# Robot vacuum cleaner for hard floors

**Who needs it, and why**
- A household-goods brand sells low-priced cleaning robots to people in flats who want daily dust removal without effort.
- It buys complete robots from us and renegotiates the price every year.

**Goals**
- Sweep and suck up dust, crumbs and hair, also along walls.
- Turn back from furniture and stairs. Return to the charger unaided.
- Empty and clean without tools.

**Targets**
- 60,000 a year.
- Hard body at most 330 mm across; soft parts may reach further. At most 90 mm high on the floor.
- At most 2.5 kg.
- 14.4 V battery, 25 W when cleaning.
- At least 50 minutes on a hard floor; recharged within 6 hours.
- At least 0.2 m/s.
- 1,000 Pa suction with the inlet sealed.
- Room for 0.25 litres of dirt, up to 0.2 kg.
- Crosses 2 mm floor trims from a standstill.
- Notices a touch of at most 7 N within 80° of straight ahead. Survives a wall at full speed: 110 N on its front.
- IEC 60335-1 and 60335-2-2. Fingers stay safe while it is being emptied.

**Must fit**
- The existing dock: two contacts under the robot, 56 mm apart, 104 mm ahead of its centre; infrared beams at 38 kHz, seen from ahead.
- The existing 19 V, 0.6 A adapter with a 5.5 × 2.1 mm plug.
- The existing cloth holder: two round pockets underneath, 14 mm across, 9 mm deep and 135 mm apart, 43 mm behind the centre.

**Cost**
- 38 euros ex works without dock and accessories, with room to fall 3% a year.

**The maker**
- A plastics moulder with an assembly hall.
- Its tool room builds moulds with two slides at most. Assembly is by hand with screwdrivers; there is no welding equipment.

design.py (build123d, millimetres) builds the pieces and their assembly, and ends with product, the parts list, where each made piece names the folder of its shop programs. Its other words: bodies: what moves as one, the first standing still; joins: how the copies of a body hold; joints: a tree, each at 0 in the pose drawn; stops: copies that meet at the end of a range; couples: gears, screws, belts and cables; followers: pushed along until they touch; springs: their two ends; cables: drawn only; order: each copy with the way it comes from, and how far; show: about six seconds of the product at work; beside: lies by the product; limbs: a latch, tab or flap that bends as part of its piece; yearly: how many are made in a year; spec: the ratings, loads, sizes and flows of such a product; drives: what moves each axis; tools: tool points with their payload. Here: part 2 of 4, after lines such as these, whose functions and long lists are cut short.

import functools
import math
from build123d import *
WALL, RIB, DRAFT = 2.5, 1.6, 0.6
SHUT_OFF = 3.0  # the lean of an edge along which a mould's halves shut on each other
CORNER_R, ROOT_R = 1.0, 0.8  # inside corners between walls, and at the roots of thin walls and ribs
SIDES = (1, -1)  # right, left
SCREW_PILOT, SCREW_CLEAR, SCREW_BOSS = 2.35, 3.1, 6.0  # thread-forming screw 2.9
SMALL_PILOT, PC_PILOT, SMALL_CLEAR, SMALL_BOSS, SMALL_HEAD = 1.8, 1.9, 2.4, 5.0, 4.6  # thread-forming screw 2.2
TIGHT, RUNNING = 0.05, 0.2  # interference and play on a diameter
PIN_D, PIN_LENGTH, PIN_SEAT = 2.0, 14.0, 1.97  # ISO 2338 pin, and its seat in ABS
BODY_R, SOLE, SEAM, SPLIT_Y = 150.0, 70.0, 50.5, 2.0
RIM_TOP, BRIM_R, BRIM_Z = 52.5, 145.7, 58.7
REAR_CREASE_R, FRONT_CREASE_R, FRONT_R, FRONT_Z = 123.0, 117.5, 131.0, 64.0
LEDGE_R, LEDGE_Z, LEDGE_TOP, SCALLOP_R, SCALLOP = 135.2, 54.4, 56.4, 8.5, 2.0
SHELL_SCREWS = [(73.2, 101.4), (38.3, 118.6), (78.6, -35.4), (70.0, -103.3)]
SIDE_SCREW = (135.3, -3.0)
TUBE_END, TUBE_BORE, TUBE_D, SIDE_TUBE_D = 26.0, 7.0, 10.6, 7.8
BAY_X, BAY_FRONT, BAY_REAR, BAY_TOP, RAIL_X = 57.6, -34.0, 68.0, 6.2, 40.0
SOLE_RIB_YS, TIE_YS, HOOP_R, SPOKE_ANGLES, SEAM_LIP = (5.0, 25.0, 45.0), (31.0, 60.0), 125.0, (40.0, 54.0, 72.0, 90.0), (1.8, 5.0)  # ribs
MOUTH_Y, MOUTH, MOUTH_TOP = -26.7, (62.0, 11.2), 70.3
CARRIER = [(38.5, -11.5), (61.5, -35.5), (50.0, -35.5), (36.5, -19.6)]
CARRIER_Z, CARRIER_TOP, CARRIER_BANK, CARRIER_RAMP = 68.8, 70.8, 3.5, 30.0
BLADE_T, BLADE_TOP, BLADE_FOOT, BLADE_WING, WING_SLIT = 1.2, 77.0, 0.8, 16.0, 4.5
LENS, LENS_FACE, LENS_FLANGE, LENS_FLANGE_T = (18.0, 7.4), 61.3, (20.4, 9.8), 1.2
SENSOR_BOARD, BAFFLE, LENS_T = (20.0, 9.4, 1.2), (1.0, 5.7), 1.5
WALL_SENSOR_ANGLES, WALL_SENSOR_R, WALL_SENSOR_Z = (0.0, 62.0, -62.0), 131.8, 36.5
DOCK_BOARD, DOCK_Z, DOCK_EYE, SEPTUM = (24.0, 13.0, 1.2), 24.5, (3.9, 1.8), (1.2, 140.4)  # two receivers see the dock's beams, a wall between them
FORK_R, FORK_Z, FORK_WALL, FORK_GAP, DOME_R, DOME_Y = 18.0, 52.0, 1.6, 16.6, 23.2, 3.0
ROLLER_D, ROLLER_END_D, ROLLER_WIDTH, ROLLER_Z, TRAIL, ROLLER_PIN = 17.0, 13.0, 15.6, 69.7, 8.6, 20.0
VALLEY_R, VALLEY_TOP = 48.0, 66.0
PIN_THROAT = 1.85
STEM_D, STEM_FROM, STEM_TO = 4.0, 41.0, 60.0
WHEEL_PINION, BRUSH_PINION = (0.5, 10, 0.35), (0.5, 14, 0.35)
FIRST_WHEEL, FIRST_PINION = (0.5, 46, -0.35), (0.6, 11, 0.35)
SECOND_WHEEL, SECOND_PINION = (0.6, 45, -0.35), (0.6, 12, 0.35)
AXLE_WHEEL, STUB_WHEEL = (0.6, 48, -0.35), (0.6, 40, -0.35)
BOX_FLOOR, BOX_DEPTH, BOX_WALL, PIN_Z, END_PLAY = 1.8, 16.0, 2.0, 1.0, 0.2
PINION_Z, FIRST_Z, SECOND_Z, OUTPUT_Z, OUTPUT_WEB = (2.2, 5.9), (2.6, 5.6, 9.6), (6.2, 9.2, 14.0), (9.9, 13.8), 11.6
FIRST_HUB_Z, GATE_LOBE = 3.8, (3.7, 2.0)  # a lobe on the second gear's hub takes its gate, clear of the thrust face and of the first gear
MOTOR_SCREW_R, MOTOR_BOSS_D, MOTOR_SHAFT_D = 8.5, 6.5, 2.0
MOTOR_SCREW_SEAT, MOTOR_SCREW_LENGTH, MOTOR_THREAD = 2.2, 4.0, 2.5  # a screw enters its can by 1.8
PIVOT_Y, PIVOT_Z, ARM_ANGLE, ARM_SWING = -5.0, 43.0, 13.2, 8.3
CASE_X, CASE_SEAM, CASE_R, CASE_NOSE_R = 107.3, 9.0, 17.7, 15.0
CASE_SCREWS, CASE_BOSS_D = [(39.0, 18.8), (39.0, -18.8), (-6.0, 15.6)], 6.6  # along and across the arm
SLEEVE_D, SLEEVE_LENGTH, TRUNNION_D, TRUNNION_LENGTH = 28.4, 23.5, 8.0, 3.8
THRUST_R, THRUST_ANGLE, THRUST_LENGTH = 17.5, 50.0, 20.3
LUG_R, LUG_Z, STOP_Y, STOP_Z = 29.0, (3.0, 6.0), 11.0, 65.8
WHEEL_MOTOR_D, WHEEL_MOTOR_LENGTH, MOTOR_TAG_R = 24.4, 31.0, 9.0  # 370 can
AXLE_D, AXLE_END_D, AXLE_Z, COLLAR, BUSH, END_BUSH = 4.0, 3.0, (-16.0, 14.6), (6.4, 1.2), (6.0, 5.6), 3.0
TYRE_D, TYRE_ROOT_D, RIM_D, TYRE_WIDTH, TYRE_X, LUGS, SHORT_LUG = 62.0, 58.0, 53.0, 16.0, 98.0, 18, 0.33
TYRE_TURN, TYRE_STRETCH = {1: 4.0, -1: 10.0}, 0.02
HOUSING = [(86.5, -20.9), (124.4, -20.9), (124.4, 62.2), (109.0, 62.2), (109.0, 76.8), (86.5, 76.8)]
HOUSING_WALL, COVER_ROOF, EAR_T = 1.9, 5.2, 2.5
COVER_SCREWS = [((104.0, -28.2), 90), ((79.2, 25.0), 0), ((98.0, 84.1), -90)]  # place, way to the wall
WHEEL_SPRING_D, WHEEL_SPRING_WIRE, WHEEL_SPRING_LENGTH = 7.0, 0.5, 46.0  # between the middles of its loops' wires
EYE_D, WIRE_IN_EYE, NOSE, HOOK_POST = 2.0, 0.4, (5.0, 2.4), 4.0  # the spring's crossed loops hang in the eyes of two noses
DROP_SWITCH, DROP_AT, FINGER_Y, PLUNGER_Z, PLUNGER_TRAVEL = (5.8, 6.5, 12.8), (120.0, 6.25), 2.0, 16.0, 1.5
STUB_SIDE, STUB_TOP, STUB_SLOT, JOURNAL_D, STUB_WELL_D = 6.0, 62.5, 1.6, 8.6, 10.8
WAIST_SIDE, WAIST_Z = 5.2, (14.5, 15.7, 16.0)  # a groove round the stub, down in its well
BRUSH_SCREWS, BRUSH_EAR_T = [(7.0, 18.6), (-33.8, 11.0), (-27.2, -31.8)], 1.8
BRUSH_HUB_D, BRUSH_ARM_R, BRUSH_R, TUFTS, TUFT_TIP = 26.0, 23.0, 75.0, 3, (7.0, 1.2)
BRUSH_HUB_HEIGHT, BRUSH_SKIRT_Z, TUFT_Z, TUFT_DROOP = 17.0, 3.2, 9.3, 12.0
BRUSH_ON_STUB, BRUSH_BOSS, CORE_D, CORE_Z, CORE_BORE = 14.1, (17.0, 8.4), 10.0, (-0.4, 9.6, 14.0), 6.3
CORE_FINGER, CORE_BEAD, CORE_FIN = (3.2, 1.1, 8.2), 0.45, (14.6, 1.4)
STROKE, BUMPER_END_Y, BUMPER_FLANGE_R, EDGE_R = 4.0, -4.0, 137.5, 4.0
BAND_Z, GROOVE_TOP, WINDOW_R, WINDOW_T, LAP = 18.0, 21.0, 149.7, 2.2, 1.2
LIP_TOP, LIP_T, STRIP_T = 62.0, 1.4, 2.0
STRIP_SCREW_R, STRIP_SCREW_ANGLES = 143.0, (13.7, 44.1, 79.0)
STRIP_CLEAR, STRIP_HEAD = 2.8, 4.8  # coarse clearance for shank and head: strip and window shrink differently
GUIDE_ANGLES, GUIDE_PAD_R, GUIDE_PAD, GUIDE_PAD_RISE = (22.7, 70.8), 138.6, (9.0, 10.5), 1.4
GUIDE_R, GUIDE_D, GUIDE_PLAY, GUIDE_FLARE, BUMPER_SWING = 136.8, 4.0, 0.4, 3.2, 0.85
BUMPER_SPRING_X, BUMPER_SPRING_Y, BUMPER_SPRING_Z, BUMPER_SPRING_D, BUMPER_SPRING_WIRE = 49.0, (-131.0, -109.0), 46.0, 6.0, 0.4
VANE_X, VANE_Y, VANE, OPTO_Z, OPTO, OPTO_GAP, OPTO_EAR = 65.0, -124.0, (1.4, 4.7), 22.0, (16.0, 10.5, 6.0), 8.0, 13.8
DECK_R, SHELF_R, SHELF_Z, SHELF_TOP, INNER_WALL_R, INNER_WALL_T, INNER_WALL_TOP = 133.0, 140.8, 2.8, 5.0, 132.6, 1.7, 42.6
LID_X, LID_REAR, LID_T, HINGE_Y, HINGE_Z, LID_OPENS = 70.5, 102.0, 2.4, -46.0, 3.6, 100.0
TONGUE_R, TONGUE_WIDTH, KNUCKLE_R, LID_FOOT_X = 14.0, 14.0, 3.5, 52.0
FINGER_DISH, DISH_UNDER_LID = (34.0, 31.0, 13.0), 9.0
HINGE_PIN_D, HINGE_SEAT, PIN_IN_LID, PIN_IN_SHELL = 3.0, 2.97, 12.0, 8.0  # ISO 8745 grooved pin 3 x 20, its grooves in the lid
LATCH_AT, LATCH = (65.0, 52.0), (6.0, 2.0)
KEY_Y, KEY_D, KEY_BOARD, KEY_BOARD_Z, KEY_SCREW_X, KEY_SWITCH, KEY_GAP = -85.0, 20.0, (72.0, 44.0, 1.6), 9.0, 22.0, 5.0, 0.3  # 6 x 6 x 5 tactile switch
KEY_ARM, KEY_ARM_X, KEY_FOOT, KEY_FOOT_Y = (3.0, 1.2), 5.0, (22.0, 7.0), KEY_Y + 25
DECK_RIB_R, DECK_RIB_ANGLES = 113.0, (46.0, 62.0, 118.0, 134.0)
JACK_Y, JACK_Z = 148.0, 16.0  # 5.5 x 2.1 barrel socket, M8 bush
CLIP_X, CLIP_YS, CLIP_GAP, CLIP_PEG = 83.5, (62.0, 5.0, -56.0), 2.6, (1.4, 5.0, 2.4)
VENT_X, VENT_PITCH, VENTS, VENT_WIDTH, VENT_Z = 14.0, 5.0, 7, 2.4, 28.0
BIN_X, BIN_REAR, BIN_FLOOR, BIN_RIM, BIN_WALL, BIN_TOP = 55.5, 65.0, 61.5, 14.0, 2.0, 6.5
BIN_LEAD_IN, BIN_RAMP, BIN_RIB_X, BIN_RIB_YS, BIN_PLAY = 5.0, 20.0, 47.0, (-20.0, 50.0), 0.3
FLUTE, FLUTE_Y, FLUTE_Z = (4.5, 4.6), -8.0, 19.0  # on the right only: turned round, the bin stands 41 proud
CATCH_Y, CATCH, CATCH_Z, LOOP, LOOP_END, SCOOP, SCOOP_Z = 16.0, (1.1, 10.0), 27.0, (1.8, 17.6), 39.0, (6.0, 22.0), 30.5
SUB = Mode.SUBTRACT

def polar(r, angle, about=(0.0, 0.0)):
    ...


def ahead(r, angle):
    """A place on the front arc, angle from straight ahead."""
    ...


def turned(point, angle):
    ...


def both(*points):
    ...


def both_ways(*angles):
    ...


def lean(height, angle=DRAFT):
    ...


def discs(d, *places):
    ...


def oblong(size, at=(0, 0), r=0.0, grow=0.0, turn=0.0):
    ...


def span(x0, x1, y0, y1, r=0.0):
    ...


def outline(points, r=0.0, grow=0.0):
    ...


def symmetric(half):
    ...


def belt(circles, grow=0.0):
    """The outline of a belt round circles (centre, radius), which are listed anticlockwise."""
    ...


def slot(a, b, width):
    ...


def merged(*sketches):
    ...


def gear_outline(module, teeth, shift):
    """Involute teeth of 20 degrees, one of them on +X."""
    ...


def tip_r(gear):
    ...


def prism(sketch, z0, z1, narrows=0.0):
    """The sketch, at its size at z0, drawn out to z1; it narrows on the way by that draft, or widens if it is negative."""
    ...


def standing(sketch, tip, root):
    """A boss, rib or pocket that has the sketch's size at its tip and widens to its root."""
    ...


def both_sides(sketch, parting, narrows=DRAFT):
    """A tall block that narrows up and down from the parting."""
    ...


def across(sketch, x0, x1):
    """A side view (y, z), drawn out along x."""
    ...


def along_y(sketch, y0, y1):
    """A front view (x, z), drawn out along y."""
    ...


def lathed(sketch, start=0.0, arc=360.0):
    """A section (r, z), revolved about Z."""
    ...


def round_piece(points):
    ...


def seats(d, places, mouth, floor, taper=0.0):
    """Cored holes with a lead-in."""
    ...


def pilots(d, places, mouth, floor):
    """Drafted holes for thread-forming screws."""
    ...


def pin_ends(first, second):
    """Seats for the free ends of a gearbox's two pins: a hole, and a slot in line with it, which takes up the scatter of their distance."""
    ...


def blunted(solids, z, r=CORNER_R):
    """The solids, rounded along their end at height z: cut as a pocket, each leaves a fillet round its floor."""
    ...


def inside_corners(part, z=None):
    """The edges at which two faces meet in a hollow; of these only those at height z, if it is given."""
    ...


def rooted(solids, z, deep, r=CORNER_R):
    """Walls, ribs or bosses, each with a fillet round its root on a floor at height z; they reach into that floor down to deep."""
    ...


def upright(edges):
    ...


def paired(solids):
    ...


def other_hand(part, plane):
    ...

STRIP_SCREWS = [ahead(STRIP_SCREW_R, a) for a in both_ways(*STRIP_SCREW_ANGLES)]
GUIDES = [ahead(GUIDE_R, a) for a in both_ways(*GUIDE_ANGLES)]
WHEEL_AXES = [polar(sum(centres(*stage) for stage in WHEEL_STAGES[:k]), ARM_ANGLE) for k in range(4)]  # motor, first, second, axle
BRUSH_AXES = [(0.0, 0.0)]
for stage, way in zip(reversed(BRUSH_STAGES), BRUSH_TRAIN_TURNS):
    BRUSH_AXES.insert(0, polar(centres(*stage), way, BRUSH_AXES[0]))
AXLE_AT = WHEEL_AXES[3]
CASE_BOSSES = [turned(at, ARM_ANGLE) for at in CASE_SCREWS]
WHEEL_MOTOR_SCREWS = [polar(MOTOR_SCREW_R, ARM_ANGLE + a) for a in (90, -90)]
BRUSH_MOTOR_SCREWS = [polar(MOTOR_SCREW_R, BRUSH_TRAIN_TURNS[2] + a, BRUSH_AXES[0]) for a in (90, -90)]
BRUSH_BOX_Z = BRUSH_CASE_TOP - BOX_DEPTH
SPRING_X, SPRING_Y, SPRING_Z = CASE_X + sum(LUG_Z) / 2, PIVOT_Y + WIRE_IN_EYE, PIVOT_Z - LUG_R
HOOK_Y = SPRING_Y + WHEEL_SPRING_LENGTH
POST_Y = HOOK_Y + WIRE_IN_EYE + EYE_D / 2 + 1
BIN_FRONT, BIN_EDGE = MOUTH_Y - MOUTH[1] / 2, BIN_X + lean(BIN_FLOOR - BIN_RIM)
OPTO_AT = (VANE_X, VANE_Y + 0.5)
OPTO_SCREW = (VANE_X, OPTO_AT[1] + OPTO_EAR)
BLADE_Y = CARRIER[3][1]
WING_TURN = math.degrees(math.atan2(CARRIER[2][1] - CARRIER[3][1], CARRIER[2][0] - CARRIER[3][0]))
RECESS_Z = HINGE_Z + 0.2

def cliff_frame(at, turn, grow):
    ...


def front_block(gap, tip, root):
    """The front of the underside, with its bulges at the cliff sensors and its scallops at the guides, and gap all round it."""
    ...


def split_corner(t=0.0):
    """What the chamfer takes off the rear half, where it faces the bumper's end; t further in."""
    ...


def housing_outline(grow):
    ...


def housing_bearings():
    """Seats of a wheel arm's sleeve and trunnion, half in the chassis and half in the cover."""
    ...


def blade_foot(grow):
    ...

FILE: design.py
def make_scraper_blade():
    """A straight lip behind the mouth and two wings that fall away along the carrier."""
    knee = CARRIER[3]
    tip = polar(BLADE_WING, WING_TURN, knee)
    inner_knee = (knee[0] - lean(BLADE_T, -WING_TURN / 2), knee[1] - BLADE_T)
    with BuildPart() as p:
        add(prism(outline(symmetric([knee, tip, polar(BLADE_T, WING_TURN - 90, tip), inner_knee])), CARRIER_Z, BLADE_TOP))
        fall = outline([(-2, BLADE_TOP + 0.01), (-2, BLADE_TOP + 2), (BLADE_WING + 1, BLADE_TOP + 2), (BLADE_WING + 1, CARRIER_TOP), (BLADE_WING / 2, BLADE_TOP - 1.8)])
        add(paired([Pos(*knee) * Rot(0, 0, WING_TURN - 90) * s for s in across(fall, -3, 4)]), mode=SUB)
        slits = merged(oblong((0.8, 4), (MOUTH[0] / 2 - 1, BLADE_Y)), oblong((0.8, 4), polar(WING_SLIT, WING_TURN, knee), turn=WING_TURN))
        add(paired(prism(slits, CARRIER_TOP + 1.5, BLADE_TOP, -2)), mode=SUB)
        add(prism(blade_foot(0), CARRIER_Z, CARRIER_Z + BLADE_FOOT))
    return p.part


def make_sensor_lens():
    """An infrared cap with two windows, and grooves for the baffle between them; z = 0 is the flange's seat."""
    nose, cell = LENS_FACE - LEDGE_Z, (LENS[0] - 3.6) / 2
    with BuildPart() as p:
        add(standing(cliff_frame((0, 0), 0, -RUNNING / 2), nose, 0))
        add(prism(oblong(LENS_FLANGE, r=1.5), -LENS_FLANGE_T, 0))
        add(standing(merged(oblong(LENS, r=0.5, grow=-1.3), oblong(BAFFLE, grow=0.03)), nose - LENS_T, -LENS_FLANGE_T), mode=SUB)
        add(paired(prism(oblong((cell - 0.6, LENS[1] - 2.8), (cell / 2 + 0.9, 0), 0.5), nose - 0.4, nose)), mode=SUB)
    return p.part


BAFFLE_HEIGHT = LENS_FACE - LEDGE_Z - LENS_T + LENS_FLANGE_T


def make_light_baffle():
    """Black rubber that keeps the lamp's own light from the phototransistor."""
    with BuildPart() as p:
        add(prism(oblong(BAFFLE), 0, BAFFLE_HEIGHT))
    return p.part


# ---------------------------------------------------------------- caster


def fork_body(t):
    valley = FORK_GAP / 2 + t
    with BuildPart(mode=Mode.PRIVATE) as p:
        add(prism(discs(2 * (FORK_R - t)), FORK_Z, ROLLER_Z - 3 if t else ROLLER_Z + 8, DRAFT))
        add(Pos(0, DOME_Y, FORK_Z) * Rot(90, 0, 0) * Solid.make_sphere(DOME_R - t), mode=Mode.INTERSECT)
        floor = across(span(-20, 20, 55, 80) - discs(2 * (VALLEY_R - t), (DOME_Y, VALLEY_TOP - VALLEY_R)), -20, 20)[0]
        add(floor & standing(span(-valley, valley, -25, 25), ROLLER_Z - ROLLER_D / 2 - 1 - t, 80)[0], mode=SUB)
        well = span(-valley, valley, TRAIL - ROLLER_D / 2 - 0.8 - t, 25)
        add(standing(well, ROLLER_Z - ROLLER_D / 2 - 1 - t, 80), mode=SUB)
    return p.part


def make_caster_fork():
    with BuildPart() as p:
        add(fork_body(0))
        add(fork_body(FORK_WALL), mode=SUB)
        add(standing(discs(STEM_D + 3.6), FORK_Z, ROLLER_Z - ROLLER_D / 2 - 1.2) + standing(discs(STEM_D + 3.6) & span(-9, 9, -9, -1.5), FORK_Z, VALLEY_TOP - 1.3))
        add(seats(STEM_D - TIGHT, [(0, 0)], FORK_Z, STEM_TO - 0.8), mode=SUB)
        # The roller's pin snaps through a throat into its seats
        throat = outline(symmetric([(PIN_THROAT / 2, 0), (PIN_THROAT / 2, 1.2), (PIN_D / 2 + 0.6, 5)]))
        seat = Pos(TRAIL, ROLLER_Z) * merged(discs(PIN_D), throat)
        add(across(seat, -ROLLER_PIN / 2 - 0.2, ROLLER_PIN / 2 + 0.2), mode=SUB)
    return p.part


def make_caster_roller():
    half = ROLLER_WIDTH / 2
    with BuildPart() as p:
        with BuildSketch(Plane.XZ):
            with BuildLine():
                ThreePointArc((ROLLER_END_D / 2, -half), (ROLLER_D / 2, 0), (ROLLER_END_D / 2, half))
                Polyline((ROLLER_END_D / 2, half), (0, half), (0, -half), (ROLLER_END_D / 2, -half))
            make_face()
        revolve(axis=Axis.Z)
        # Cored from both ends
        for end in SIDES:
            add(prism(discs(ROLLER_END_D - 2.4) - discs(PIN_D + 3), end * half, end * 0.9, 1), mode=SUB)
        add(prism(discs(PIN_D + RUNNING), -half, half), mode=SUB)
    return p.part


STEM_LENGTH = STEM_TO - 1 - STEM_FROM
STEM_PROFILE = [(0, -1.5), (3.2, -1.5), (3.5, -1.2), (3.5, 0), (STEM_D / 2, 0), (STEM_D / 2, STEM_LENGTH - 0.4), (STEM_D / 2 - 0.4, STEM_LENGTH), (0, STEM_LENGTH)]
STEM_KNURL = (FORK_Z - STEM_FROM + 1, STEM_LENGTH - 1)


def make_caster_stem():
    """Headed, with a knurl where it is pressed into the fork."""
    with BuildPart() as p:
        add(round_piece(STEM_PROFILE))
    return p.part


# ---------------------------------------------------------------- bumper


def bumper_arc():
    """What the bumper covers of the rim."""
    return span(-200, 200, -200, BUMPER_END_Y)


def rim_section(inner_r, top):
    """Deck, rounded edge and side wall, as a solid out to the wall's outer face."""
    with BuildSketch(mode=Mode.PRIVATE) as s:
        add(outline([(inner_r, 0), (BODY_R - lean(SEAM), 0), (BODY_R - lean(SEAM - top), top), (inner_r, top)]))
        fillet(s.vertices().group_by(Axis.Y)[0].sort_by(Axis.X)[-1], EDGE_R)
    return s.sketch


def rim_room(r, top):
    with BuildSketch(mode=Mode.PRIVATE) as s:
        add(outline([(0, WALL), (r - lean(top - WALL), WALL), (r, top), (0, top)]))
        fillet(s.vertices().group_by(Axis.Y)[0].sort_by(Axis.X)[-1], EDGE_R - WALL)
    return s.sketch


def make_bumper():
    lap_r = WINDOW_R - WINDOW_T - 0.05
    with BuildPart() as p:
        add(lathed(rim_section(BUMPER_FLANGE_R, BAND_Z), 180, 180))
        add(lathed(span(lap_r - 2, lap_r, BAND_Z, GROOVE_TOP), 180, 180))
        add(lathed(rim_room(lap_r - LAP, GROOVE_TOP)), mode=SUB)
        add(both_sides(bumper_arc(), BAND_Z, SHUT_OFF), mode=Mode.INTERSECT)
    return p.part


def make_bumper_window():
    inner, mid = WINDOW_R - WINDOW_T, BUMPER_SPRING_Z
    low, high = lean(mid - GROOVE_TOP), lean(SEAM - mid)
    wall = [(inner, BAND_Z), (WINDOW_R - 1.1, BAND_Z), (WINDOW_R - 1.1, GROOVE_TOP), (WINDOW_R - low, GROOVE_TOP), (WINDOW_R, mid), (WINDOW_R - high, SEAM), (inner - low + high, SEAM), (inner - low, mid), (inner, GROOVE_TOP)]
    with BuildPart() as p:
        # Screw bosses and spring seats
        bosses = merged(discs(SMALL_BOSS + 0.4, *STRIP_SCREWS), *(oblong((2, 6), ahead(STRIP_SCREW_R + 4, a), turn=a) for a in both_ways(*STRIP_SCREW_ANGLES)))
        add(prism(bosses, mid, mid - 3) + prism(bosses, mid, SEAM, DRAFT))
        y0 = BUMPER_SPRING_Y[0]
        seat = outline([(-BODY_R, mid - 3), (y0, mid - 3), (y0, mid - 2.3), (y0 + 4, mid - 2.3), (y0 + 5, mid - 1.3), (y0 + 5, mid + 1.3), (y0 + 4, mid + 2.3), (y0, mid + 2.3), (y0, mid + 3), (-BODY_R, mid + 3)])
        add(paired(across(seat, BUMPER_SPRING_X - 0.9, BUMPER_SPRING_X + 0.9)))
        add(prism(discs(2 * (inner + 1)), 0, SOLE), mode=Mode.INTERSECT)
        add(lathed(outline(wall), 180, 180))
        add(pilots(PC_PILOT, STRIP_SCREWS, SEAM, mid - 3), mode=SUB)
        add(both_sides(bumper_arc(), mid), mode=Mode.INTERSECT)
    return p.part


def strip_arc():
    """What the strip covers of the rim, with its slanted ends."""
    return prism(outline(symmetric([(BODY_R + 5, -200), (BODY_R + 5, BUMPER_END_Y), (BRIM_R + 1, BUMPER_END_Y), (FRONT_R, BUMPER_END_Y - 9)])), SEAM, SOLE, SHUT_OFF)[0]


def make_bumper_strip():
    gap, under = STROKE + 0.4, BRIM_Z - STRIP_T
    section = [(FRONT_R, BRIM_Z), (BRIM_R, BRIM_Z), (BODY_R, RIM_TOP), (BODY_R, SEAM), (BODY_R - 2.3, SEAM), (BODY_R - 2.3, RIM_TOP), (BRIM_R - 0.9, under), (FRONT_R, under)]
    with BuildPart() as p:
        add(lathed(outline(section), 180, 180))
        fillet(inside_corners(p.part, under), CORNER_R)
        add(front_block(gap + LIP_T, LIP_TOP, under))
        pads = [oblong(GUIDE_PAD, ahead(GUIDE_PAD_R, a), 3.8, turn=a) for a in both_ways(*GUIDE_ANGLES)]
        add(prism(merged(*pads), BRIM_Z, BRIM_Z + GUIDE_PAD_RISE, 10))
        add(front_block(gap, under, LIP_TOP), mode=SUB)
        add(standing(discs(STRIP_HEAD + 2.2, *STRIP_SCREWS), SEAM, under + 0.3))
        add(standing(discs(STRIP_HEAD, *STRIP_SCREWS), RIM_TOP, BRIM_Z) + prism(discs(STRIP_CLEAR, *STRIP_SCREWS), SEAM, RIM_TOP), mode=SUB)
        # Pins that run in the chassis's slots
        add(prism(discs(GUIDE_D, *GUIDES), under, LEDGE_Z + 0.1))
        add(strip_arc(), mode=Mode.INTERSECT)
        # Two black vanes cut the beams of the bump switches
        add(paired(standing(span(VANE_X - VANE[0] / 2, VANE_X + VANE[0] / 2, VANE_Y - VANE[1], VANE_Y), OPTO_Z + 0.8, under + 0.3)))
    return p.part


# ---------------------------------------------------------------- top shell, lid and key


def lid_outline(grow, front):
    with BuildSketch(mode=Mode.PRIVATE) as s:
        add(span(-LID_X - grow, LID_X + grow, front, LID_REAR + grow))
        fillet(s.vertices().group_by(Axis.Y)[-1], 14 + grow)
    return s.sketch


def hinge_notches(grow=0.0):
    """Each pin lies in a notch, and is driven into the lid along it."""
    r, end = (HINGE_PIN_D + RUNNING) / 2 + grow, LID_X + PIN_IN_SHELL + PIN_IN_LID + 1.4
    half = r - lean(r, SHUT_OFF)
    return paired(prism(span(LID_X + 0.3 - grow, end + grow, HINGE_Y - half, HINGE_Y + half), HINGE_Z - r, HINGE_Z + TONGUE_R + 4, -SHUT_OFF))


def tongue_pockets(t):
    """The lid's tongues dip into them as it opens, and stop on their rear walls."""
    reach, depth = polar(TONGUE_R, 180 - LID_OPENS - math.degrees(math.asin(KNUCKLE_R / TONGUE_R)))
    rear = HINGE_Y + reach + lean(HINGE_Z + depth) + 0.03
    plan = span(LID_X - TONGUE_WIDTH - 0.5 - t, LID_X + 0.5 + t, HINGE_Y - TONGUE_R - 0.6 - t, rear + t).face()
    plan = plan.fillet_2d(CORNER_R + 0.1 + t, plan.vertices().group_by(Axis.Y)[0])
    return paired(prism(plan, 0, HINGE_Z + TONGUE_R + 0.6 + t, DRAFT))


def finger_dish(t):
    """It runs in under the lid's rear edge, which a fingertip lifts."""
    width, length, depth = FINGER_DISH
    return prism(oblong((width, length), (0, LID_REAR - DISH_UNDER_LID + length / 2), 8 + t, t), 0, depth + t, 10)


def wall_rib():
    """A gusset from the deck up the wall, on +X, with the patch of shell that it stands on."""
    top, foot = SEAM - SEAM_LIP[1] - 0.5, WALL - 0.5
    gusset = outline([(BODY_R - 9, foot), (BODY_R - 2, foot), (BODY_R - 2, top), (BODY_R - 6, top)])
    with BuildPart(mode=Mode.PRIVATE) as p:
        add(prism(span(BODY_R - 11, BODY_R - 1.7, -3, 3), foot - 0.3, top + 2)[0] - lathed(rim_room(BODY_R - WALL, SEAM), -90, 180))
        add(along_y(gusset, -2, 2)[0] & standing(span(0, BODY_R, -0.6, 0.6), top, foot)[0])
        fillet([e for e in inside_corners(p.part) if abs((e % 0.5).Y) < 0.5], ROOT_R)
    return p.part.solid()


@functools.cache
def make_top_shell():
    shelf = SHELF_TOP
    front = HINGE_Y - HINGE_Z / math.cos(math.radians(LID_OPENS - 90)) - lean(HINGE_Z, LID_OPENS - 90) - 0.8  # clear of the open lid
    trough = 2 * HINGE_Z + 0.1
    rear = span(-200, 200, SPLIT_Y, 200)
    with BuildPart() as p:
        add(lathed(rim_section(0, SEAM)))
        add(lathed(rim_room(BODY_R - WALL, SEAM)), mode=SUB)
        add(paired(standing(span(DECK_R - WALL, BODY_R - 2, 0, SPLIT_Y + 2.2), shelf, WALL - 0.5) + standing(span(SHELF_R, BODY_R - 2, 0, SPLIT_Y + 2.2), SEAM, WALL)))
        add(paired(standing(split_corner(WALL) & discs(2 * BODY_R - 4), SEAM, WALL)))
        add(prism(rear, SEAM, -1, DRAFT), mode=Mode.INTERSECT)
        # The inner edges of the rear half's two end walls lean out from the shelf
        add(prism(discs(2 * SHELF_R), shelf, SEAM, -SHUT_OFF), mode=SUB)
        add(paired(standing(split_corner(), SEAM, 0)), mode=SUB)
        # Front deck, the shelf under the bumper's flange, and the inner wall
        add(prism(discs(2 * DECK_R) & span(-200, 200, -200, SPLIT_Y + 1), 0, WALL))
        step = outline([(DECK_R - 2 * WALL, 0), (DECK_R, 0), (DECK_R, SHELF_Z), (SHELF_R, SHELF_Z), (SHELF_R, shelf), (DECK_R - WALL, shelf), (DECK_R - WALL, WALL), (DECK_R - 2 * WALL, WALL)]).face()
        add(lathed(step.fillet_2d(ROOT_R, [step.vertices().sort_by_distance(at)[0] for at in ((DECK_R, SHELF_Z), (DECK_R - WALL, WALL))]), 180, 180))
        add(paired(prism(span(DECK_R - WALL, SHELF_R, 0, SPLIT_Y + 1), SHELF_Z, shelf) + prism(span(DECK_R - WALL, DECK_R - 0.2, 0, SPLIT_Y + 1), WALL, SHELF_Z)))
        inner_wall = (discs(2 * (INNER_WALL_R + INNER_WALL_T)) - discs(2 * INNER_WALL_R)) & span(-200, 200, -200, -30)
        pads = [oblong((LENS_FLANGE[0] + 5, 1.6), ahead(WALL_SENSOR_R + 0.8 + lean(INNER_WALL_TOP - WALL_SENSOR_Z), a), turn=a) for a in WALL_SENSOR_ANGLES]
        add(rooted(standing(inner_wall, INNER_WALL_TOP, shelf) + standing(merged(*pads), INNER_WALL_TOP, shelf), shelf, shelf - 1, ROOT_R))
        add(standing(merged(*(oblong((LENS[0] + 0.4, 10), ahead(INNER_WALL_R, a), turn=a) for a in WALL_SENSOR_ANGLES)), WALL_SENSOR_Z - LENS[1] / 2 - 0.2, SEAM), mode=SUB)
        # Seats of the bump switches; the dock's receivers look through a notch, on either side of a wall
        opto = merged(oblong(OPTO, (0, OPTO[1] / 2), grow=0.15), span(-4, OPTO[0] / 2 - 1.8, OPTO[1], OPTO_EAR + 4))
        add(paired(standing(Pos(*OPTO_AT) * opto, OPTO_Z, SEAM)), mode=SUB)
        add(standing(oblong((LENS[0] + 0.1, 10), (0, -INNER_WALL_R)), DOCK_Z - DOCK_BOARD[1] / 2 + 1, SEAM), mode=SUB)
        add(standing(span(-SEPTUM[0] / 2, SEPTUM[0] / 2, -SEPTUM[1], -INNER_WALL_R), WALL_SENSOR_Z - LENS[1] / 2 - 0.3, shelf - 1))
        # Ribs behind the rear deck and wall
        radial = merged(*(oblong((BODY_R - 7 - DECK_RIB_R, 1.2), polar((BODY_R - 7 + DECK_RIB_R) / 2, a), turn=a) for a in DECK_RIB_ANGLES))
        arc, gusset = (discs(2 * DECK_RIB_R + 1.2) - discs(2 * DECK_RIB_R - 1.2)) & span(-80, 80, 0, 200), wall_rib()
        add(rooted(standing(merged(radial, arc), 6, WALL), WALL, WALL - 1, ROOT_R))
        add([Rot(0, 0, a) * gusset for a in DECK_RIB_ANGLES])
        # Pegs that grip the jack's lead
        add(standing(merged(*(oblong(CLIP_PEG, (CLIP_X + s * (CLIP_GAP + CLIP_PEG[0]) / 2, y)) for y in CLIP_YS for s in SIDES)), WALL + CLIP_PEG[2], WALL))
        # Screw bosses
        bosses = standing(discs(SCREW_BOSS, *both(*SHELL_SCREWS)), TUBE_END, WALL) + standing(discs(SMALL_BOSS, *both(OPTO_SCREW)), OPTO_Z, WALL)
        add(rooted(bosses + standing(discs(SMALL_BOSS, *both((KEY_SCREW_X, KEY_Y))), KEY_BOARD_Z, WALL), WALL, WALL - 1, ROOT_R))
        add(rooted(standing(discs(SMALL_BOSS, *both(SIDE_SCREW)), TUBE_END, shelf), shelf, shelf - 1, ROOT_R))
        add(pilots(SCREW_PILOT, both(*SHELL_SCREWS), TUBE_END, WALL) + pilots(SMALL_PILOT, both(SIDE_SCREW), TUBE_END, shelf + 0.5), mode=SUB)
        add(pilots(SMALL_PILOT, both(OPTO_SCREW), OPTO_Z, WALL) + pilots(SMALL_PILOT, both((KEY_SCREW_X, KEY_Y)), KEY_BOARD_Z, WALL - 0.3), mode=SUB)
        # The lid's recess, hinge trough, pockets, saddles, finger dish and latch magnets, and the opening over the bin
        add(rooted(standing(lid_outline(2.5, front - 2.2), RECESS_Z + 2.2, WALL), WALL, WALL - 1))
        add(rooted(standing(span(-LID_X, LID_X, front - 2.2, HINGE_Y + HINGE_Z + 2.8), trough + 2, WALL), WALL, WALL - 1))
        backs = tongue_pockets(2.2) + finger_dish(2.2)
        over_recess = standing(lid_outline(2.2, front), RECESS_Z + 4, RECESS_Z)[0]
        trough_back = standing(span(-LID_X, LID_X, HINGE_Y, HINGE_Y + HINGE_Z + 2.8), trough + 2, RECESS_Z + 2.2)
        add([back & over_recess for back in rooted(backs + trough_back, RECESS_Z + 2.2, RECESS_Z + 1)])
        add(rooted(backs, WALL, WALL - 1) + paired(standing(span(LID_X + 1, LID_X + PIN_IN_SHELL, HINGE_Y - 4.2, HINGE_Y + 4.2), trough - 0.5, WALL)))
        add(prism(discs(LATCH[0] + 3.2, *both(LATCH_AT)), RECESS_Z, RECESS_Z + LATCH[1] + 1.5))
        add(blunted(prism(lid_outline(0.5, front), 0, RECESS_Z, DRAFT), RECESS_Z, ROOT_R), mode=SUB)
        add(blunted(prism(span(-LID_X, LID_X, front, HINGE_Y + HINGE_Z + 0.8), 0, trough, DRAFT), trough), mode=SUB)
        add(blunted(tongue_pockets(0), HINGE_Z + TONGUE_R + 0.6, ROOT_R) + blunted(finger_dish(0), FINGER_DISH[2]), mode=SUB)
        add(prism(discs(LATCH[0] + 0.1, *both(LATCH_AT)), RECESS_Z, RECESS_Z + LATCH[1]), mode=SUB)
        add(prism(span(-BAY_X - 0.7, BAY_X + 0.7, BAY_FRONT - 0.7, BAY_REAR - 1, 3), RECESS_Z, RECESS_Z + 2.2), mode=SUB)
        add(hinge_notches(), mode=SUB)
        add(prism(discs(KEY_D + 0.5, (0, KEY_Y)), 0, WALL), mode=SUB)
        # Exhaust slots, and a flat seat for the charging jack
        add(standing(merged(*(oblong((VENT_WIDTH, 20), (s * (VENT_X + k * VENT_PITCH), BODY_R - 4)) for k in range(VENTS) for s in SIDES)), VENT_Z, SEAM), mode=SUB)
        add(prism(span(-9, 9, JACK_Y - WALL, BODY_R - 2), JACK_Z + 9, WALL, -DRAFT))
        add(along_y(discs(8.2, (0, JACK_Z)), JACK_Y - 3.5, JACK_Y) + along_y(discs(10.6, (0, JACK_Z)), JACK_Y, BODY_R + 1), mode=SUB)
    return p.part


def make_lid():
    with BuildPart() as p:
        add(prism(lid_outline(0, HINGE_Y - HINGE_Z), HINGE_Z, 0, DRAFT))
        nose = merged(discs(2 * HINGE_Z, (HINGE_Y, HINGE_Z)), span(HINGE_Y, LID_REAR + 1, 0, 2 * HINGE_Z))
        add(across(nose, -LID_X - 1, LID_X + 1), mode=Mode.INTERSECT)
        add(prism(lid_outline(-2, HINGE_Y + 9) - discs(LATCH[0] + 4, *both(LATCH_AT)), HINGE_Z, LID_T), mode=SUB)
        add(prism(discs(LATCH[0] + 0.1, *both(LATCH_AT)), HINGE_Z, HINGE_Z - LATCH[1]), mode=SUB)
        # Two hollow tongues reach ahead of the knuckles, and two feet stand in the shell's trough
        axis, inboard = (HINGE_Y, HINGE_Z), LID_X - TONGUE_WIDTH
        tongue = merged(discs(2 * TONGUE_R, axis) & span(HINGE_Y - TONGUE_R, HINGE_Y, 0, HINGE_Z + KNUCKLE_R), discs(2 * KNUCKLE_R, axis))
        add(paired([across(tongue, inboard, LID_X)[0] & both_sides(span(inboard, LID_X, -BODY_R, 0), HINGE_Z)]))
        add(paired(standing(span(inboard + 2.5, LID_X - 2.5, HINGE_Y - TONGUE_R + 2.5, HINGE_Y - KNUCKLE_R), LID_T, 2 * HINGE_Z)), mode=SUB)
        add(paired([across(discs(2 * KNUCKLE_R, axis), LID_FOOT_X - 1, LID_FOOT_X + 1)[0] & both_sides(span(LID_FOOT_X - 1, LID_FOOT_X + 1, -BODY_R, 0), HINGE_Z)]))
        add(paired(across(discs(HINGE_SEAT, axis), LID_X - PIN_IN_LID - 0.1, LID_X)), mode=SUB)
        # Ribs that keep the bin in its bay
        add(paired(standing(span(RAIL_X - 0.6, RAIL_X + 0.6, BIN_FRONT + 10, BIN_REAR - 8), BIN_TOP - 0.2, LID_T)))
    return p.part


def make_key():
    """A translucent key on two spring arms, whose foot is glued under the deck."""
    r, back, post = KEY_D / 2, WALL + KEY_ARM[1], KEY_BOARD_Z - KEY_SWITCH - KEY_GAP
    arms = [span(x - KEY_ARM[0] / 2, x + KEY_ARM[0] / 2, KEY_FOOT_Y, KEY_Y + r - 1) for x, _ in both((KEY_ARM_X, 0))]
    with BuildPart() as p:
        add(prism(merged(discs(KEY_D + 2.4, (0, KEY_Y)), oblong(KEY_FOOT, (0, KEY_FOOT_Y), 1), *arms), WALL, back, DRAFT))
        add(Pos(0, KEY_Y) * round_piece([(0, 0.3), (r - 0.5, 0.3), (r - 0.05, 0.8), (r, WALL), (0, WALL)]))
        add(standing(discs(KEY_D - 3.2, (0, KEY_Y)), 1.8, back), mode=SUB)
        add(standing(discs(2.0, (0, KEY_Y)), post, 1.8))
    return p.part


# ---------------------------------------------------------------- gears


def pinion(gear):
    with BuildPart() as p:
        add(prism(gear_outline(*gear), *PINION_Z))
        add(seats(MOTOR_SHAFT_D - TIGHT, [(0, 0)], *PINION_Z), mode=SUB)
    return p.part

def make_wheel_pinion():
    return pinion(WHEEL_PINION)


def make_brush_pinion():
    return pinion(BRUSH_PINION)


def compound_gear(wheel, small, heights, hub_z):
    with BuildPart() as p:
        add(prism(gear_outline(*wheel), *heights[:2]))
        add(prism(discs(2 * tip_r(wheel) - 6), heights[0], heights[0] + 1.2, 10), mode=SUB)
        add(prism(gear_outline(*small), *heights[1:]) + prism(discs(5.4), hub_z, heights[1]))
        add(seats(PIN_D + RUNNING / 2, [(0, 0)], hub_z, heights[2]), mode=SUB)
    return p.part


@functools.cache
def make_first_gear():
    return compound_gear(FIRST_WHEEL, FIRST_PINION, FIRST_Z, FIRST_HUB_Z)


@functools.cache
def make_second_gear():
    reach, width = GATE_LOBE
    with BuildPart() as p:
        add(compound_gear(SECOND_WHEEL, SECOND_PINION, SECOND_Z, SECOND_Z[0]))
        add(prism(slot((reach - 1, 0), (reach, 0), width), *SECOND_Z[:2]))
    return p.part


def make_axle_gear():
    with BuildPart() as p:
        add(prism(gear_outline(*AXLE_WHEEL), *OUTPUT_Z))
        add(prism(discs(2 * tip_r(AXLE_WHEEL) - 6.4), OUTPUT_Z[1], OUTPUT_WEB, 5), mode=SUB)
        add(standing(discs(AXLE_D + 3), BOX_FLOOR + END_PLAY, OUTPUT_Z[0]))
        add(seats(AXLE_END_D - TIGHT, [(0, 0)], BOX_FLOOR + END_PLAY, OUTPUT_WEB), mode=SUB)
    return p.part


def stub_waist(reach):
    """The groove round the stub, as a frame that reaches so far out. Its upper flank slopes, so that a firm pull frees the brush."""
    waist = oblong((WAIST_SIDE, WAIST_SIDE), r=0.6)
    return prism(oblong((2 * reach, 2 * reach)), WAIST_Z[0], WAIST_Z[2])[0].cut(*prism(waist, *WAIST_Z[:2]), *prism(waist, *WAIST_Z[1:], -60))


def make_stub_gear():
    """The brush drive's output gear, with the slotted square stub that a brush clicks on."""
    top, shoulder = STUB_TOP - BRUSH_BOX_Z, BOX_DEPTH - 2.4
    with BuildPart() as p:
        add(standing(oblong((STUB_SIDE, STUB_SIDE), r=1.0), top, shoulder))
        add(round_piece([(0, shoulder), (5, shoulder), (5, top - 3.4), (2.2, top), (0, top)]), mode=Mode.INTERSECT)
        add([*standing(oblong((STUB_SLOT, 9)), BOX_DEPTH + 0.3, top), stub_waist(STUB_SIDE)], mode=SUB)
        add(prism(gear_outline(*STUB_WHEEL), *OUTPUT_Z))
        add(prism(discs(2 * tip_r(STUB_WHEEL) - 6), OUTPUT_Z[1], OUTPUT_WEB, 5), mode=SUB)
        add(prism(discs(JOURNAL_D), OUTPUT_WEB, shoulder) + prism(oblong((STUB_SIDE, STUB_SIDE), r=1.0, grow=lean(top - shoulder)), shoulder, OUTPUT_Z[1]))
        add(seats(PIN_D + RUNNING / 2, [(0, 0)], OUTPUT_Z[0], PIN_Z + PIN_LENGTH + 0.1), mode=SUB)
    return p.part


# ---------------------------------------------------------------- wheel module


def case_outline(grow=0.0):
    return belt([((0, 0), CASE_NOSE_R), (AXLE_AT, CASE_R)], grow)


def case_rim():
    return merged(case_outline(), discs(CASE_BOSS_D, *CASE_BOSSES))


@functools.cache
def make_right_gear_case():
    lug, heel, bush_end = (0, -LUG_R), (-3, -LUG_R), -BUSH[1]
    with BuildPart() as p:
        add(prism(case_rim(), LUG_Z[0], 0, DRAFT) + prism(case_rim(), LUG_Z[0], CASE_SEAM, DRAFT))
        add(prism(case_outline(-BOX_WALL / 2 - 0.05), CASE_SEAM, CASE_SEAM + 1, 2))
        # Spring lug and outer stop
        add(prism(merged(belt([(heel, 3), ((-6, 2 - CASE_NOSE_R), 6)]), slot(heel, lug, NOSE[0])) - discs(EYE_D, lug), *LUG_Z, DRAFT))
        add(prism(span(STOP_Y - PIVOT_Y - 2.5, STOP_Y - PIVOT_Y + 1.5, CASE_NOSE_R, STOP_Z - PIVOT_Z), *LUG_Z))
        add(blunted(prism(case_outline(-BOX_WALL), CASE_SEAM + 1, BOX_FLOOR, DRAFT), BOX_FLOOR), mode=SUB)
        # The sleeve round the motor, on which the arm swings, two ribs that take its inward thrust, and the axle's bearing
        sleeve = rooted(prism(discs(SLEEVE_D), -SLEEVE_LENGTH, 1, -DRAFT), 0, 1, ROOT_R)[0]
        add(sleeve & prism(case_outline(), LUG_Z[0], -SLEEVE_LENGTH, DRAFT)[0])
        add(standing(merged(*(oblong((4, RIB), polar(THRUST_R - 2, ARM_ANGLE + a), turn=ARM_ANGLE + a) for a in both_ways(THRUST_ANGLE))), -THRUST_LENGTH, 0))
        add(blunted(standing(discs(WHEEL_MOTOR_D + 0.3), 0, -SLEEVE_LENGTH), 0, ROOT_R), mode=SUB)
        add(rooted(standing(discs(BUSH[0] + 4, AXLE_AT), bush_end, 1), 0, 1))
        add(seats(BUSH[0] - TIGHT, [AXLE_AT], -2.9, 0) + prism(discs(BUSH[0] + 0.02, AXLE_AT), -2.6, bush_end, -2) + prism(discs(AXLE_D + 0.6, AXLE_AT), 0, BOX_FLOOR, 2), mode=SUB)
        add(prism(discs(6, *WHEEL_MOTOR_SCREWS), BOX_FLOOR, MOTOR_SCREW_SEAT))
        add(standing(discs(MOTOR_BOSS_D + 0.1) + discs(3.2, *WHEEL_MOTOR_SCREWS), 0, MOTOR_SCREW_SEAT), mode=SUB)
        add(standing(discs(5, WHEEL_AXES[1]), FIRST_HUB_Z - END_PLAY, BOX_FLOOR) + standing(discs(5, WHEEL_AXES[2]), SECOND_Z[0] - END_PLAY, BOX_FLOOR))
        add(seats(PIN_SEAT, [WHEEL_AXES[1]], FIRST_HUB_Z - END_PLAY, PIN_Z) + seats(PIN_SEAT, [WHEEL_AXES[2]], SECOND_Z[0] - END_PLAY, PIN_Z), mode=SUB)
        add(pilots(SMALL_PILOT, CASE_BOSSES, CASE_SEAM, 1.0), mode=SUB)
    return p.part


def make_left_gear_case():
    return other_hand(make_right_gear_case(), Plane.XZ)


@functools.cache
def make_right_gear_lid():
    ceiling = BOX_DEPTH - BOX_FLOOR
    with BuildPart() as p:
        # With the finger that presses the wheel-drop switch
        finger = span(FINGER_Y - PIVOT_Y - 2.2, FINGER_Y - PIVOT_Y, PLUNGER_Z - 2 - PIVOT_Z, 2 - CASE_NOSE_R * 0.9)
        add(prism(merged(case_rim(), finger), CASE_SEAM, BOX_DEPTH, DRAFT))
        add(blunted(prism(case_outline(-BOX_WALL), CASE_SEAM, ceiling, DRAFT), ceiling, ROOT_R) + prism(case_outline(-BOX_WALL / 2 + 0.05), CASE_SEAM, CASE_SEAM + 1.1, 2), mode=SUB)
        add(prism(discs(TRUNNION_D + 4), BOX_DEPTH, BOX_DEPTH + 0.7, 5) + standing(discs(TRUNNION_D), BOX_DEPTH + TRUNNION_LENGTH, BOX_DEPTH))
        add(standing(discs(TRUNNION_D - 3.8), BOX_DEPTH, BOX_DEPTH + TRUNNION_LENGTH), mode=SUB)
        add(standing(discs(5, WHEEL_AXES[1]), FIRST_Z[2] + END_PLAY, ceiling) + standing(discs(BUSH[0] + 3.6, AXLE_AT), OUTPUT_WEB + END_PLAY, ceiling))
        add(pin_ends(*WHEEL_AXES[1:3]), mode=SUB)
        add(seats(BUSH[0] - TIGHT, [AXLE_AT], OUTPUT_WEB + END_PLAY, OUTPUT_WEB + END_PLAY + END_BUSH), mode=SUB)
        add(standing(discs(SMALL_HEAD - 0.2, *CASE_BOSSES), CASE_SEAM + 3, BOX_DEPTH) + standing(discs(SMALL_CLEAR, *CASE_BOSSES), CASE_SEAM, CASE_SEAM + 3), mode=SUB)
    return p.part


def make_left_gear_lid():
    return other_hand(make_right_gear_lid(), Plane.XZ)


COLLAR_Z = (-BUSH[1] - END_PLAY - COLLAR[1], -BUSH[1] - END_PLAY)
AXLE_STEP = [(AXLE_D / 2, BOX_FLOOR + END_PLAY - 0.6), (AXLE_END_D / 2, BOX_FLOOR + END_PLAY + 0.2)]
AXLE_PROFILE = [
    (0, AXLE_Z[0]), (AXLE_D / 2 - 0.4, AXLE_Z[0]), (AXLE_D / 2, AXLE_Z[0] + 0.4), (AXLE_D / 2, COLLAR_Z[0]), (COLLAR[0] / 2, COLLAR_Z[0]),
    (COLLAR[0] / 2, COLLAR_Z[1]), (AXLE_D / 2, COLLAR_Z[1]), *AXLE_STEP, (AXLE_END_D / 2, AXLE_Z[1] - 0.4), (AXLE_END_D / 2 - 0.4, AXLE_Z[1]), (0, AXLE_Z[1])]
AXLE_KNURLS = [(AXLE_Z[0] + 1, COLLAR_Z[0] - 1), (BOX_FLOOR + 1, OUTPUT_WEB - 0.6)]


def make_axle():
    """Headed, with a collar, and knurled under the wheel and the gear. The gear's seat is stepped down, so that its knurl passes the bush."""
    with BuildPart() as p:
        add(round_piece(AXLE_PROFILE))
    return p.part


def make_wheel_hub():
    """A drum with a domed inner face, open toward the gear case; z as in the gear case."""
    r, edge = RIM_D / 2, TYRE_X + TYRE_WIDTH / 2 - CASE_X
    face, boss = edge - TYRE_WIDTH, COLLAR_Z[0]
    with BuildPart() as p:
        with BuildSketch(Plane.XZ):
            with BuildLine():
                TangentArc((0, face - 2.2), (r + 1.5, face - 1.0), tangent=(1, 0))
                Polyline((r + 1.5, face - 1.0), (r + 1.5, face), (r + lean(TYRE_WIDTH), face), (r, edge), (r - 1.7, edge), (r - 2, face + 1.0), (0, face), (0, face - 2.2))
            make_face()
        revolve(axis=Axis.Z)
        # Boss and ribs
        add(standing(discs(AXLE_D + 4.5), boss, face - 0.5))
        add(prism(merged(*(oblong((RIM_D - 2, 1.2), turn=a) for a in (0, 60, 120))), boss - 2, face - 0.5, -1))
        fillet(upright(inside_corners(p.part)), CORNER_R)
        fillet([e for e in inside_corners(p.part) if e.bounding_box().max.Z < face + 1.5 and e.length < RIM_D], ROOT_R)
        add(seats(AXLE_D - TIGHT, [(0, 0)], boss, AXLE_Z[0] + 0.4) + prism(discs(AXLE_D - TIGHT), AXLE_Z[0] + 0.4, AXLE_Z[0] - 0.8, 20), mode=SUB)
    return p.part


@functools.cache
def make_tyre():
    """A row of short lugs, and beside it a row of long ones that face its gaps."""
    pitch, half = 360 / LUGS, TYRE_WIDTH / 2
    with BuildPart() as p:
        add(prism(discs(TYRE_ROOT_D), -half, half))
        for end, share, start in ((half, SHORT_LUG, 0), (-half, 1 - SHORT_LUG + 0.06, pitch / 2)):
            lug = lathed(span(TYRE_ROOT_D / 2 - 1, TYRE_D / 2, 0, end), start - share * pitch / 2, share * pitch)
            add([Rot(0, 0, k * pitch) * lug for k in range(LUGS)])
        add(prism(discs(RIM_D * (1 - TYRE_STRETCH)), -half, half), mode=SUB)
    return p.part


def cover_side(t):
    """The wheel cover from the side: it clears the tyre when the arm is right in."""
    y, z = turned(AXLE_AT, -ARM_SWING)
    centre, front = (PIVOT_Y + y, PIVOT_Z + z), HOUSING[0][1] - HOUSING_WALL - 1
    r = centre[1] - COVER_ROOF - t
    return belt([((front + 10, COVER_ROOF + 10), 10 - t), (centre, r), ((centre[0] + 4, 70), r), ((front + 9, 70), 10 - t)])


def hook_window(grow=0.0):
    """The spring is hooked in through it, and the mould reaches through it to the nose."""
    tip = SPRING_Z - NOSE[1] / 2
    half = WHEEL_SPRING_D / 2 + 0.2 - lean(tip - COVER_ROOF - HOUSING_WALL, SHUT_OFF)
    return prism(span(SPRING_X - half - grow, SPRING_X + half + grow, SPRING_Y - 9 - grow, POST_Y + grow), tip + grow, COVER_ROOF - 1, -SHUT_OFF)[0]


@functools.cache
def make_right_wheel_cover():
    roof, eye = COVER_ROOF + HOUSING_WALL, (SPRING_X, HOOK_Y + WIRE_IN_EYE)
    stop_y, stop_z = turned(CASE_BOSSES[1], -ARM_SWING)
    with BuildPart() as p:
        add(prism(housing_outline(HOUSING_WALL), PIVOT_Z, 0, DRAFT))
        add(across(cover_side(0), 0, BODY_R), mode=Mode.INTERSECT)
        add(prism(merged(*(slot(at, polar(4.5, way, at), 8) for at, way in COVER_SCREWS)), PIVOT_Z - EAR_T, PIVOT_Z))
        add(prism(outline(HOUSING, 1.5), PIVOT_Z, 0, DRAFT)[0] & across(cover_side(HOUSING_WALL), 0, BODY_R)[0], mode=SUB)
        fillet([e for e in inside_corners(p.part) if e.bounding_box().min.Z < PIVOT_Z - EAR_T - 1], ROOT_R)
        add(housing_bearings(), mode=SUB)
        add(prism(discs(SCREW_CLEAR, *(at for at, _ in COVER_SCREWS)), PIVOT_Z - EAR_T, PIVOT_Z), mode=SUB)
        # The spring's post, with its nose and eye
        add(standing(span(SPRING_X - NOSE[0] / 2, SPRING_X + NOSE[0] / 2, POST_Y - 0.5, POST_Y + HOOK_POST), SPRING_Z + NOSE[1] / 2, COVER_ROOF + 1.2))
        add(prism(slot(eye, (SPRING_X, POST_Y), NOSE[0] - 0.2), SPRING_Z - NOSE[1] / 2, SPRING_Z + NOSE[1] / 2))
        add([hook_window(), *prism(discs(EYE_D, eye), SPRING_Z - NOSE[1], SPRING_Z + NOSE[1])], mode=SUB)
        # The rib on which the robot rides, and the socket of the wheel-drop switch with the window for its lead
        add(standing(span(CASE_X + CASE_SEAM + 0.1, HOUSING[1][0] + 0.5, PIVOT_Y + stop_y - 1.2, PIVOT_Y + stop_y + 1.2), PIVOT_Z + stop_z - CASE_BOSS_D / 2 - 0.01, roof - 0.5))
        add(standing(oblong(DROP_SWITCH, DROP_AT, grow=1.4), roof + 4.5, roof - 0.5))
        add(prism(oblong(DROP_SWITCH, DROP_AT, grow=RUNNING / 2), roof + 4.5, roof + 1.5), mode=SUB)
        add(prism(span(DROP_AT[0] - 2.5, DROP_AT[0] + 2.5, DROP_AT[1] + 7, DROP_AT[1] + 19, 1), COVER_ROOF, roof + 0.3), mode=SUB)
    return p.part


def make_left_wheel_cover():
    return other_hand(make_right_wheel_cover(), Plane.YZ)




def brush_box_outline(grow):
    _, first, second, output = BRUSH_AXES
    rounds = [(output, tip_r(STUB_WHEEL) + 0.6), (second, tip_r(SECOND_WHEEL) + 0.6), (first, tip_r(FIRST_WHEEL) + 0.6), (BRUSH_MOTOR_SCREWS[1], 3.4)]
    return belt(rounds, grow)


def brush_flange():
    nearest = lambda at: min(BRUSH_AXES[1:], key=lambda axis: math.dist(axis, at))
    return merged(brush_box_outline(RIB + 0.2), *(slot(at, nearest(at), 7) for at in BRUSH_SCREWS)) - discs(SCREW_CLEAR, *BRUSH_SCREWS)


@functools.cache
def make_right_brush_case():
    ceiling = BOX_DEPTH - BOX_FLOOR
    with BuildPart() as p:
        add(prism(brush_box_outline(RIB + 0.15), BOX_FLOOR, BOX_DEPTH, 1))
        add(prism(brush_flange(), BOX_FLOOR, BOX_FLOOR + BRUSH_EAR_T, 1))
        add(blunted(prism(brush_box_outline(0.15), BOX_FLOOR, ceiling, 1), ceiling, ROOT_R), mode=SUB)
        add(standing(discs(5, BRUSH_AXES[1]), FIRST_Z[2] + END_PLAY, ceiling) + standing(discs(STUB_WELL_D + 3), OUTPUT_WEB + END_PLAY, ceiling))
        add(pin_ends(*BRUSH_AXES[1:3]), mode=SUB)
        add(standing(discs(STUB_WELL_D), BOX_DEPTH - 2.6, BOX_DEPTH) + seats(JOURNAL_D + RUNNING, [(0, 0)], OUTPUT_WEB + END_PLAY, BOX_DEPTH), mode=SUB)
    return p.part


def make_left_brush_case():
    return other_hand(make_right_brush_case(), Plane.YZ)


@functools.cache
def make_right_brush_plate():
    with BuildPart() as p:
        add(prism(brush_flange(), 0, BOX_FLOOR))
        add(prism((brush_box_outline(0.05) - brush_box_outline(-1)) - discs(9, *BRUSH_MOTOR_SCREWS) - discs(2 * tip_r(FIRST_WHEEL) + 3, BRUSH_AXES[1]), BOX_FLOOR, BOX_FLOOR + 1))
        for places, top in ((BRUSH_AXES[1:2], FIRST_HUB_Z - END_PLAY), (BRUSH_AXES[2:], SECOND_Z[0] - END_PLAY)):
            add(standing(discs(5, *places), top, BOX_FLOOR))
            add(seats(PIN_SEAT, places, top, PIN_Z), mode=SUB)
        add(prism(discs(6, *BRUSH_MOTOR_SCREWS), BOX_FLOOR, MOTOR_SCREW_SEAT))
        add(prism(discs(MOTOR_BOSS_D + 0.1, BRUSH_AXES[0]) + discs(3.2, *BRUSH_MOTOR_SCREWS), 0, MOTOR_SCREW_SEAT), mode=SUB)
    return p.part


def make_left_brush_plate():
    return other_hand(make_right_brush_plate(), Plane.YZ)


def make_tuft():
    """A bundle of nylon bristles, along X, that slants toward the floor."""
    with BuildPart() as p:
        for r, radii in ((BRUSH_ARM_R - 6, (1.7, 1.0)), (BRUSH_ARM_R, (1.7, 1.0)), (BRUSH_R, TUFT_TIP)):
            with BuildSketch(Plane.YZ.offset(r)):
                with Locations((0, lean(r, TUFT_DROOP))):
                    Ellipse(*radii)
        loft(ruled=True)
    return p.part


TUFT_PLACES = [Pos(0, 0, TUFT_Z) * Rot(0, 0, 360 * k / TUFTS) for k in range(TUFTS)]


BEAD_Z = WAIST_Z[1] - BRUSH_ON_STUB - 0.1


def core_outside():
    low, mid, high = CORE_Z
    fins = merged(*(oblong(CORE_FIN, turn=a) for a in both_ways(45)))
    return prism(discs(CORE_D), mid, low, DRAFT)[0].fuse(*prism(merged(discs(CORE_D), fins), mid, high, DRAFT))


def core_bore(grow=0.0):
    return prism(oblong((CORE_BORE, CORE_BORE), r=1.0 + grow, grow=grow), BEAD_Z, CORE_Z[2] + 1, -DRAFT)[0]


def core_slits(grow=0.0):
    """They free the two fingers, which taper to their tips."""
    width, _, root = CORE_FINGER
    slits = merged(*(span(CORE_BORE / 2 - 0.1, CORE_D, s * (width / 2 - grow), s * (width / 2 + 0.9 + grow)) for s in SIDES))
    return paired(prism(slits, root + grow, CORE_Z[0], -SHUT_OFF))


def make_brush_core():
    """The brush's hard sleeve: its square bore takes the drive, and the beads of two fingers click 0.35 deep into the stub's groove."""
    face, (width, t, root) = CORE_BORE / 2, CORE_FINGER
    bead = outline([(face + 0.3, BEAD_Z - 1.1), (face, BEAD_Z - 1.1), (face - CORE_BEAD, BEAD_Z - 0.2), (face - CORE_BEAD, BEAD_Z), (face + 0.3, BEAD_Z + 0.43)])
    with BuildPart() as p:
        add(core_outside())
        add([core_bore(), *prism(oblong((CORE_BORE, CORE_BORE), r=1.0), BEAD_Z, CORE_Z[0], -DRAFT)], mode=SUB)
        add(core_slits() + paired(standing(span(face + t, CORE_D, -width / 2 - 0.5, width / 2 + 0.5), root, CORE_Z[0])), mode=SUB)
        add(paired(along_y(bead, 0.5 - width / 2, width / 2 - 0.5)))
    return p.part


def make_brush_hub():
    """A dome with three soft arms, moulded over the tufts and the fins of the core."""
    r, boss, top = BRUSH_HUB_D / 2, BRUSH_BOSS[0] / 2, BRUSH_HUB_HEIGHT
    shoulder = TUFT_Z + lean(r, TUFT_DROOP)
    arm = outline([(x, lean(x, TUFT_DROOP) + z) for x, z in ((r - 3, -2), (BRUSH_ARM_R, -2), (BRUSH_ARM_R, 2), (r - 3, 2))])
    with BuildPart() as p:
        with BuildSketch(Plane.XZ):
            with BuildLine():
                Polyline((r, shoulder), (r - 0.15, BRUSH_SKIRT_Z), (boss + 1, BRUSH_SKIRT_Z), (boss + 1, BRUSH_BOSS[1]), (0, BRUSH_BOSS[1]), (0, top - 0.6), (3.6, top - 0.6), (4.4, top))
                ThreePointArc((4.4, top), (9.6, top - 1.5), (r, shoulder))
            make_face()
        revolve(axis=Axis.Z)
        add([place * s for place in TUFT_PLACES for s in along_y(arm, -3, 3)])
        add(round_piece([(boss - 0.1, 0), (r - 1.8, 0), (r - 2, shoulder - 0.5), (boss + 0.1, shoulder + 1)]), mode=SUB)
        add([core_outside(), *(place * make_tuft() for place in TUFT_PLACES)], mode=SUB)
    return p.part




def bin_outline(z, grow=0.0):
    grow += lean(BIN_FLOOR - z)
    return oblong((2 * BIN_X, BIN_REAR - BIN_FRONT), (0, (BIN_REAR + BIN_FRONT) / 2), 4.5 + grow, grow)


def bin_body(t):
    """The bin as a solid, t inside its outer face: a lead-in round its floor, a finger scoop behind each loop of the cover, and the flute."""
    knee = BIN_FLOOR - BIN_LEAD_IN - 0.2 * t
    with BuildPart(mode=Mode.PRIVATE) as p:
        add(standing(bin_outline(knee, -t), knee, BIN_RIM) + prism(bin_outline(knee, -t), knee, BIN_FLOOR - t, BIN_RAMP))
        add(paired(standing(oblong((2 * SCOOP[0], SCOOP[1]), (BIN_X, CATCH_Y), 3 + t, t), SCOOP_Z - t, BIN_FLOOR)), mode=SUB)
        add(standing(oblong((2 * FLUTE[0], FLUTE[1]), (BIN_X, FLUTE_Y), 1 + t, t), FLUTE_Z - t, BIN_FLOOR), mode=SUB)
    return p.part
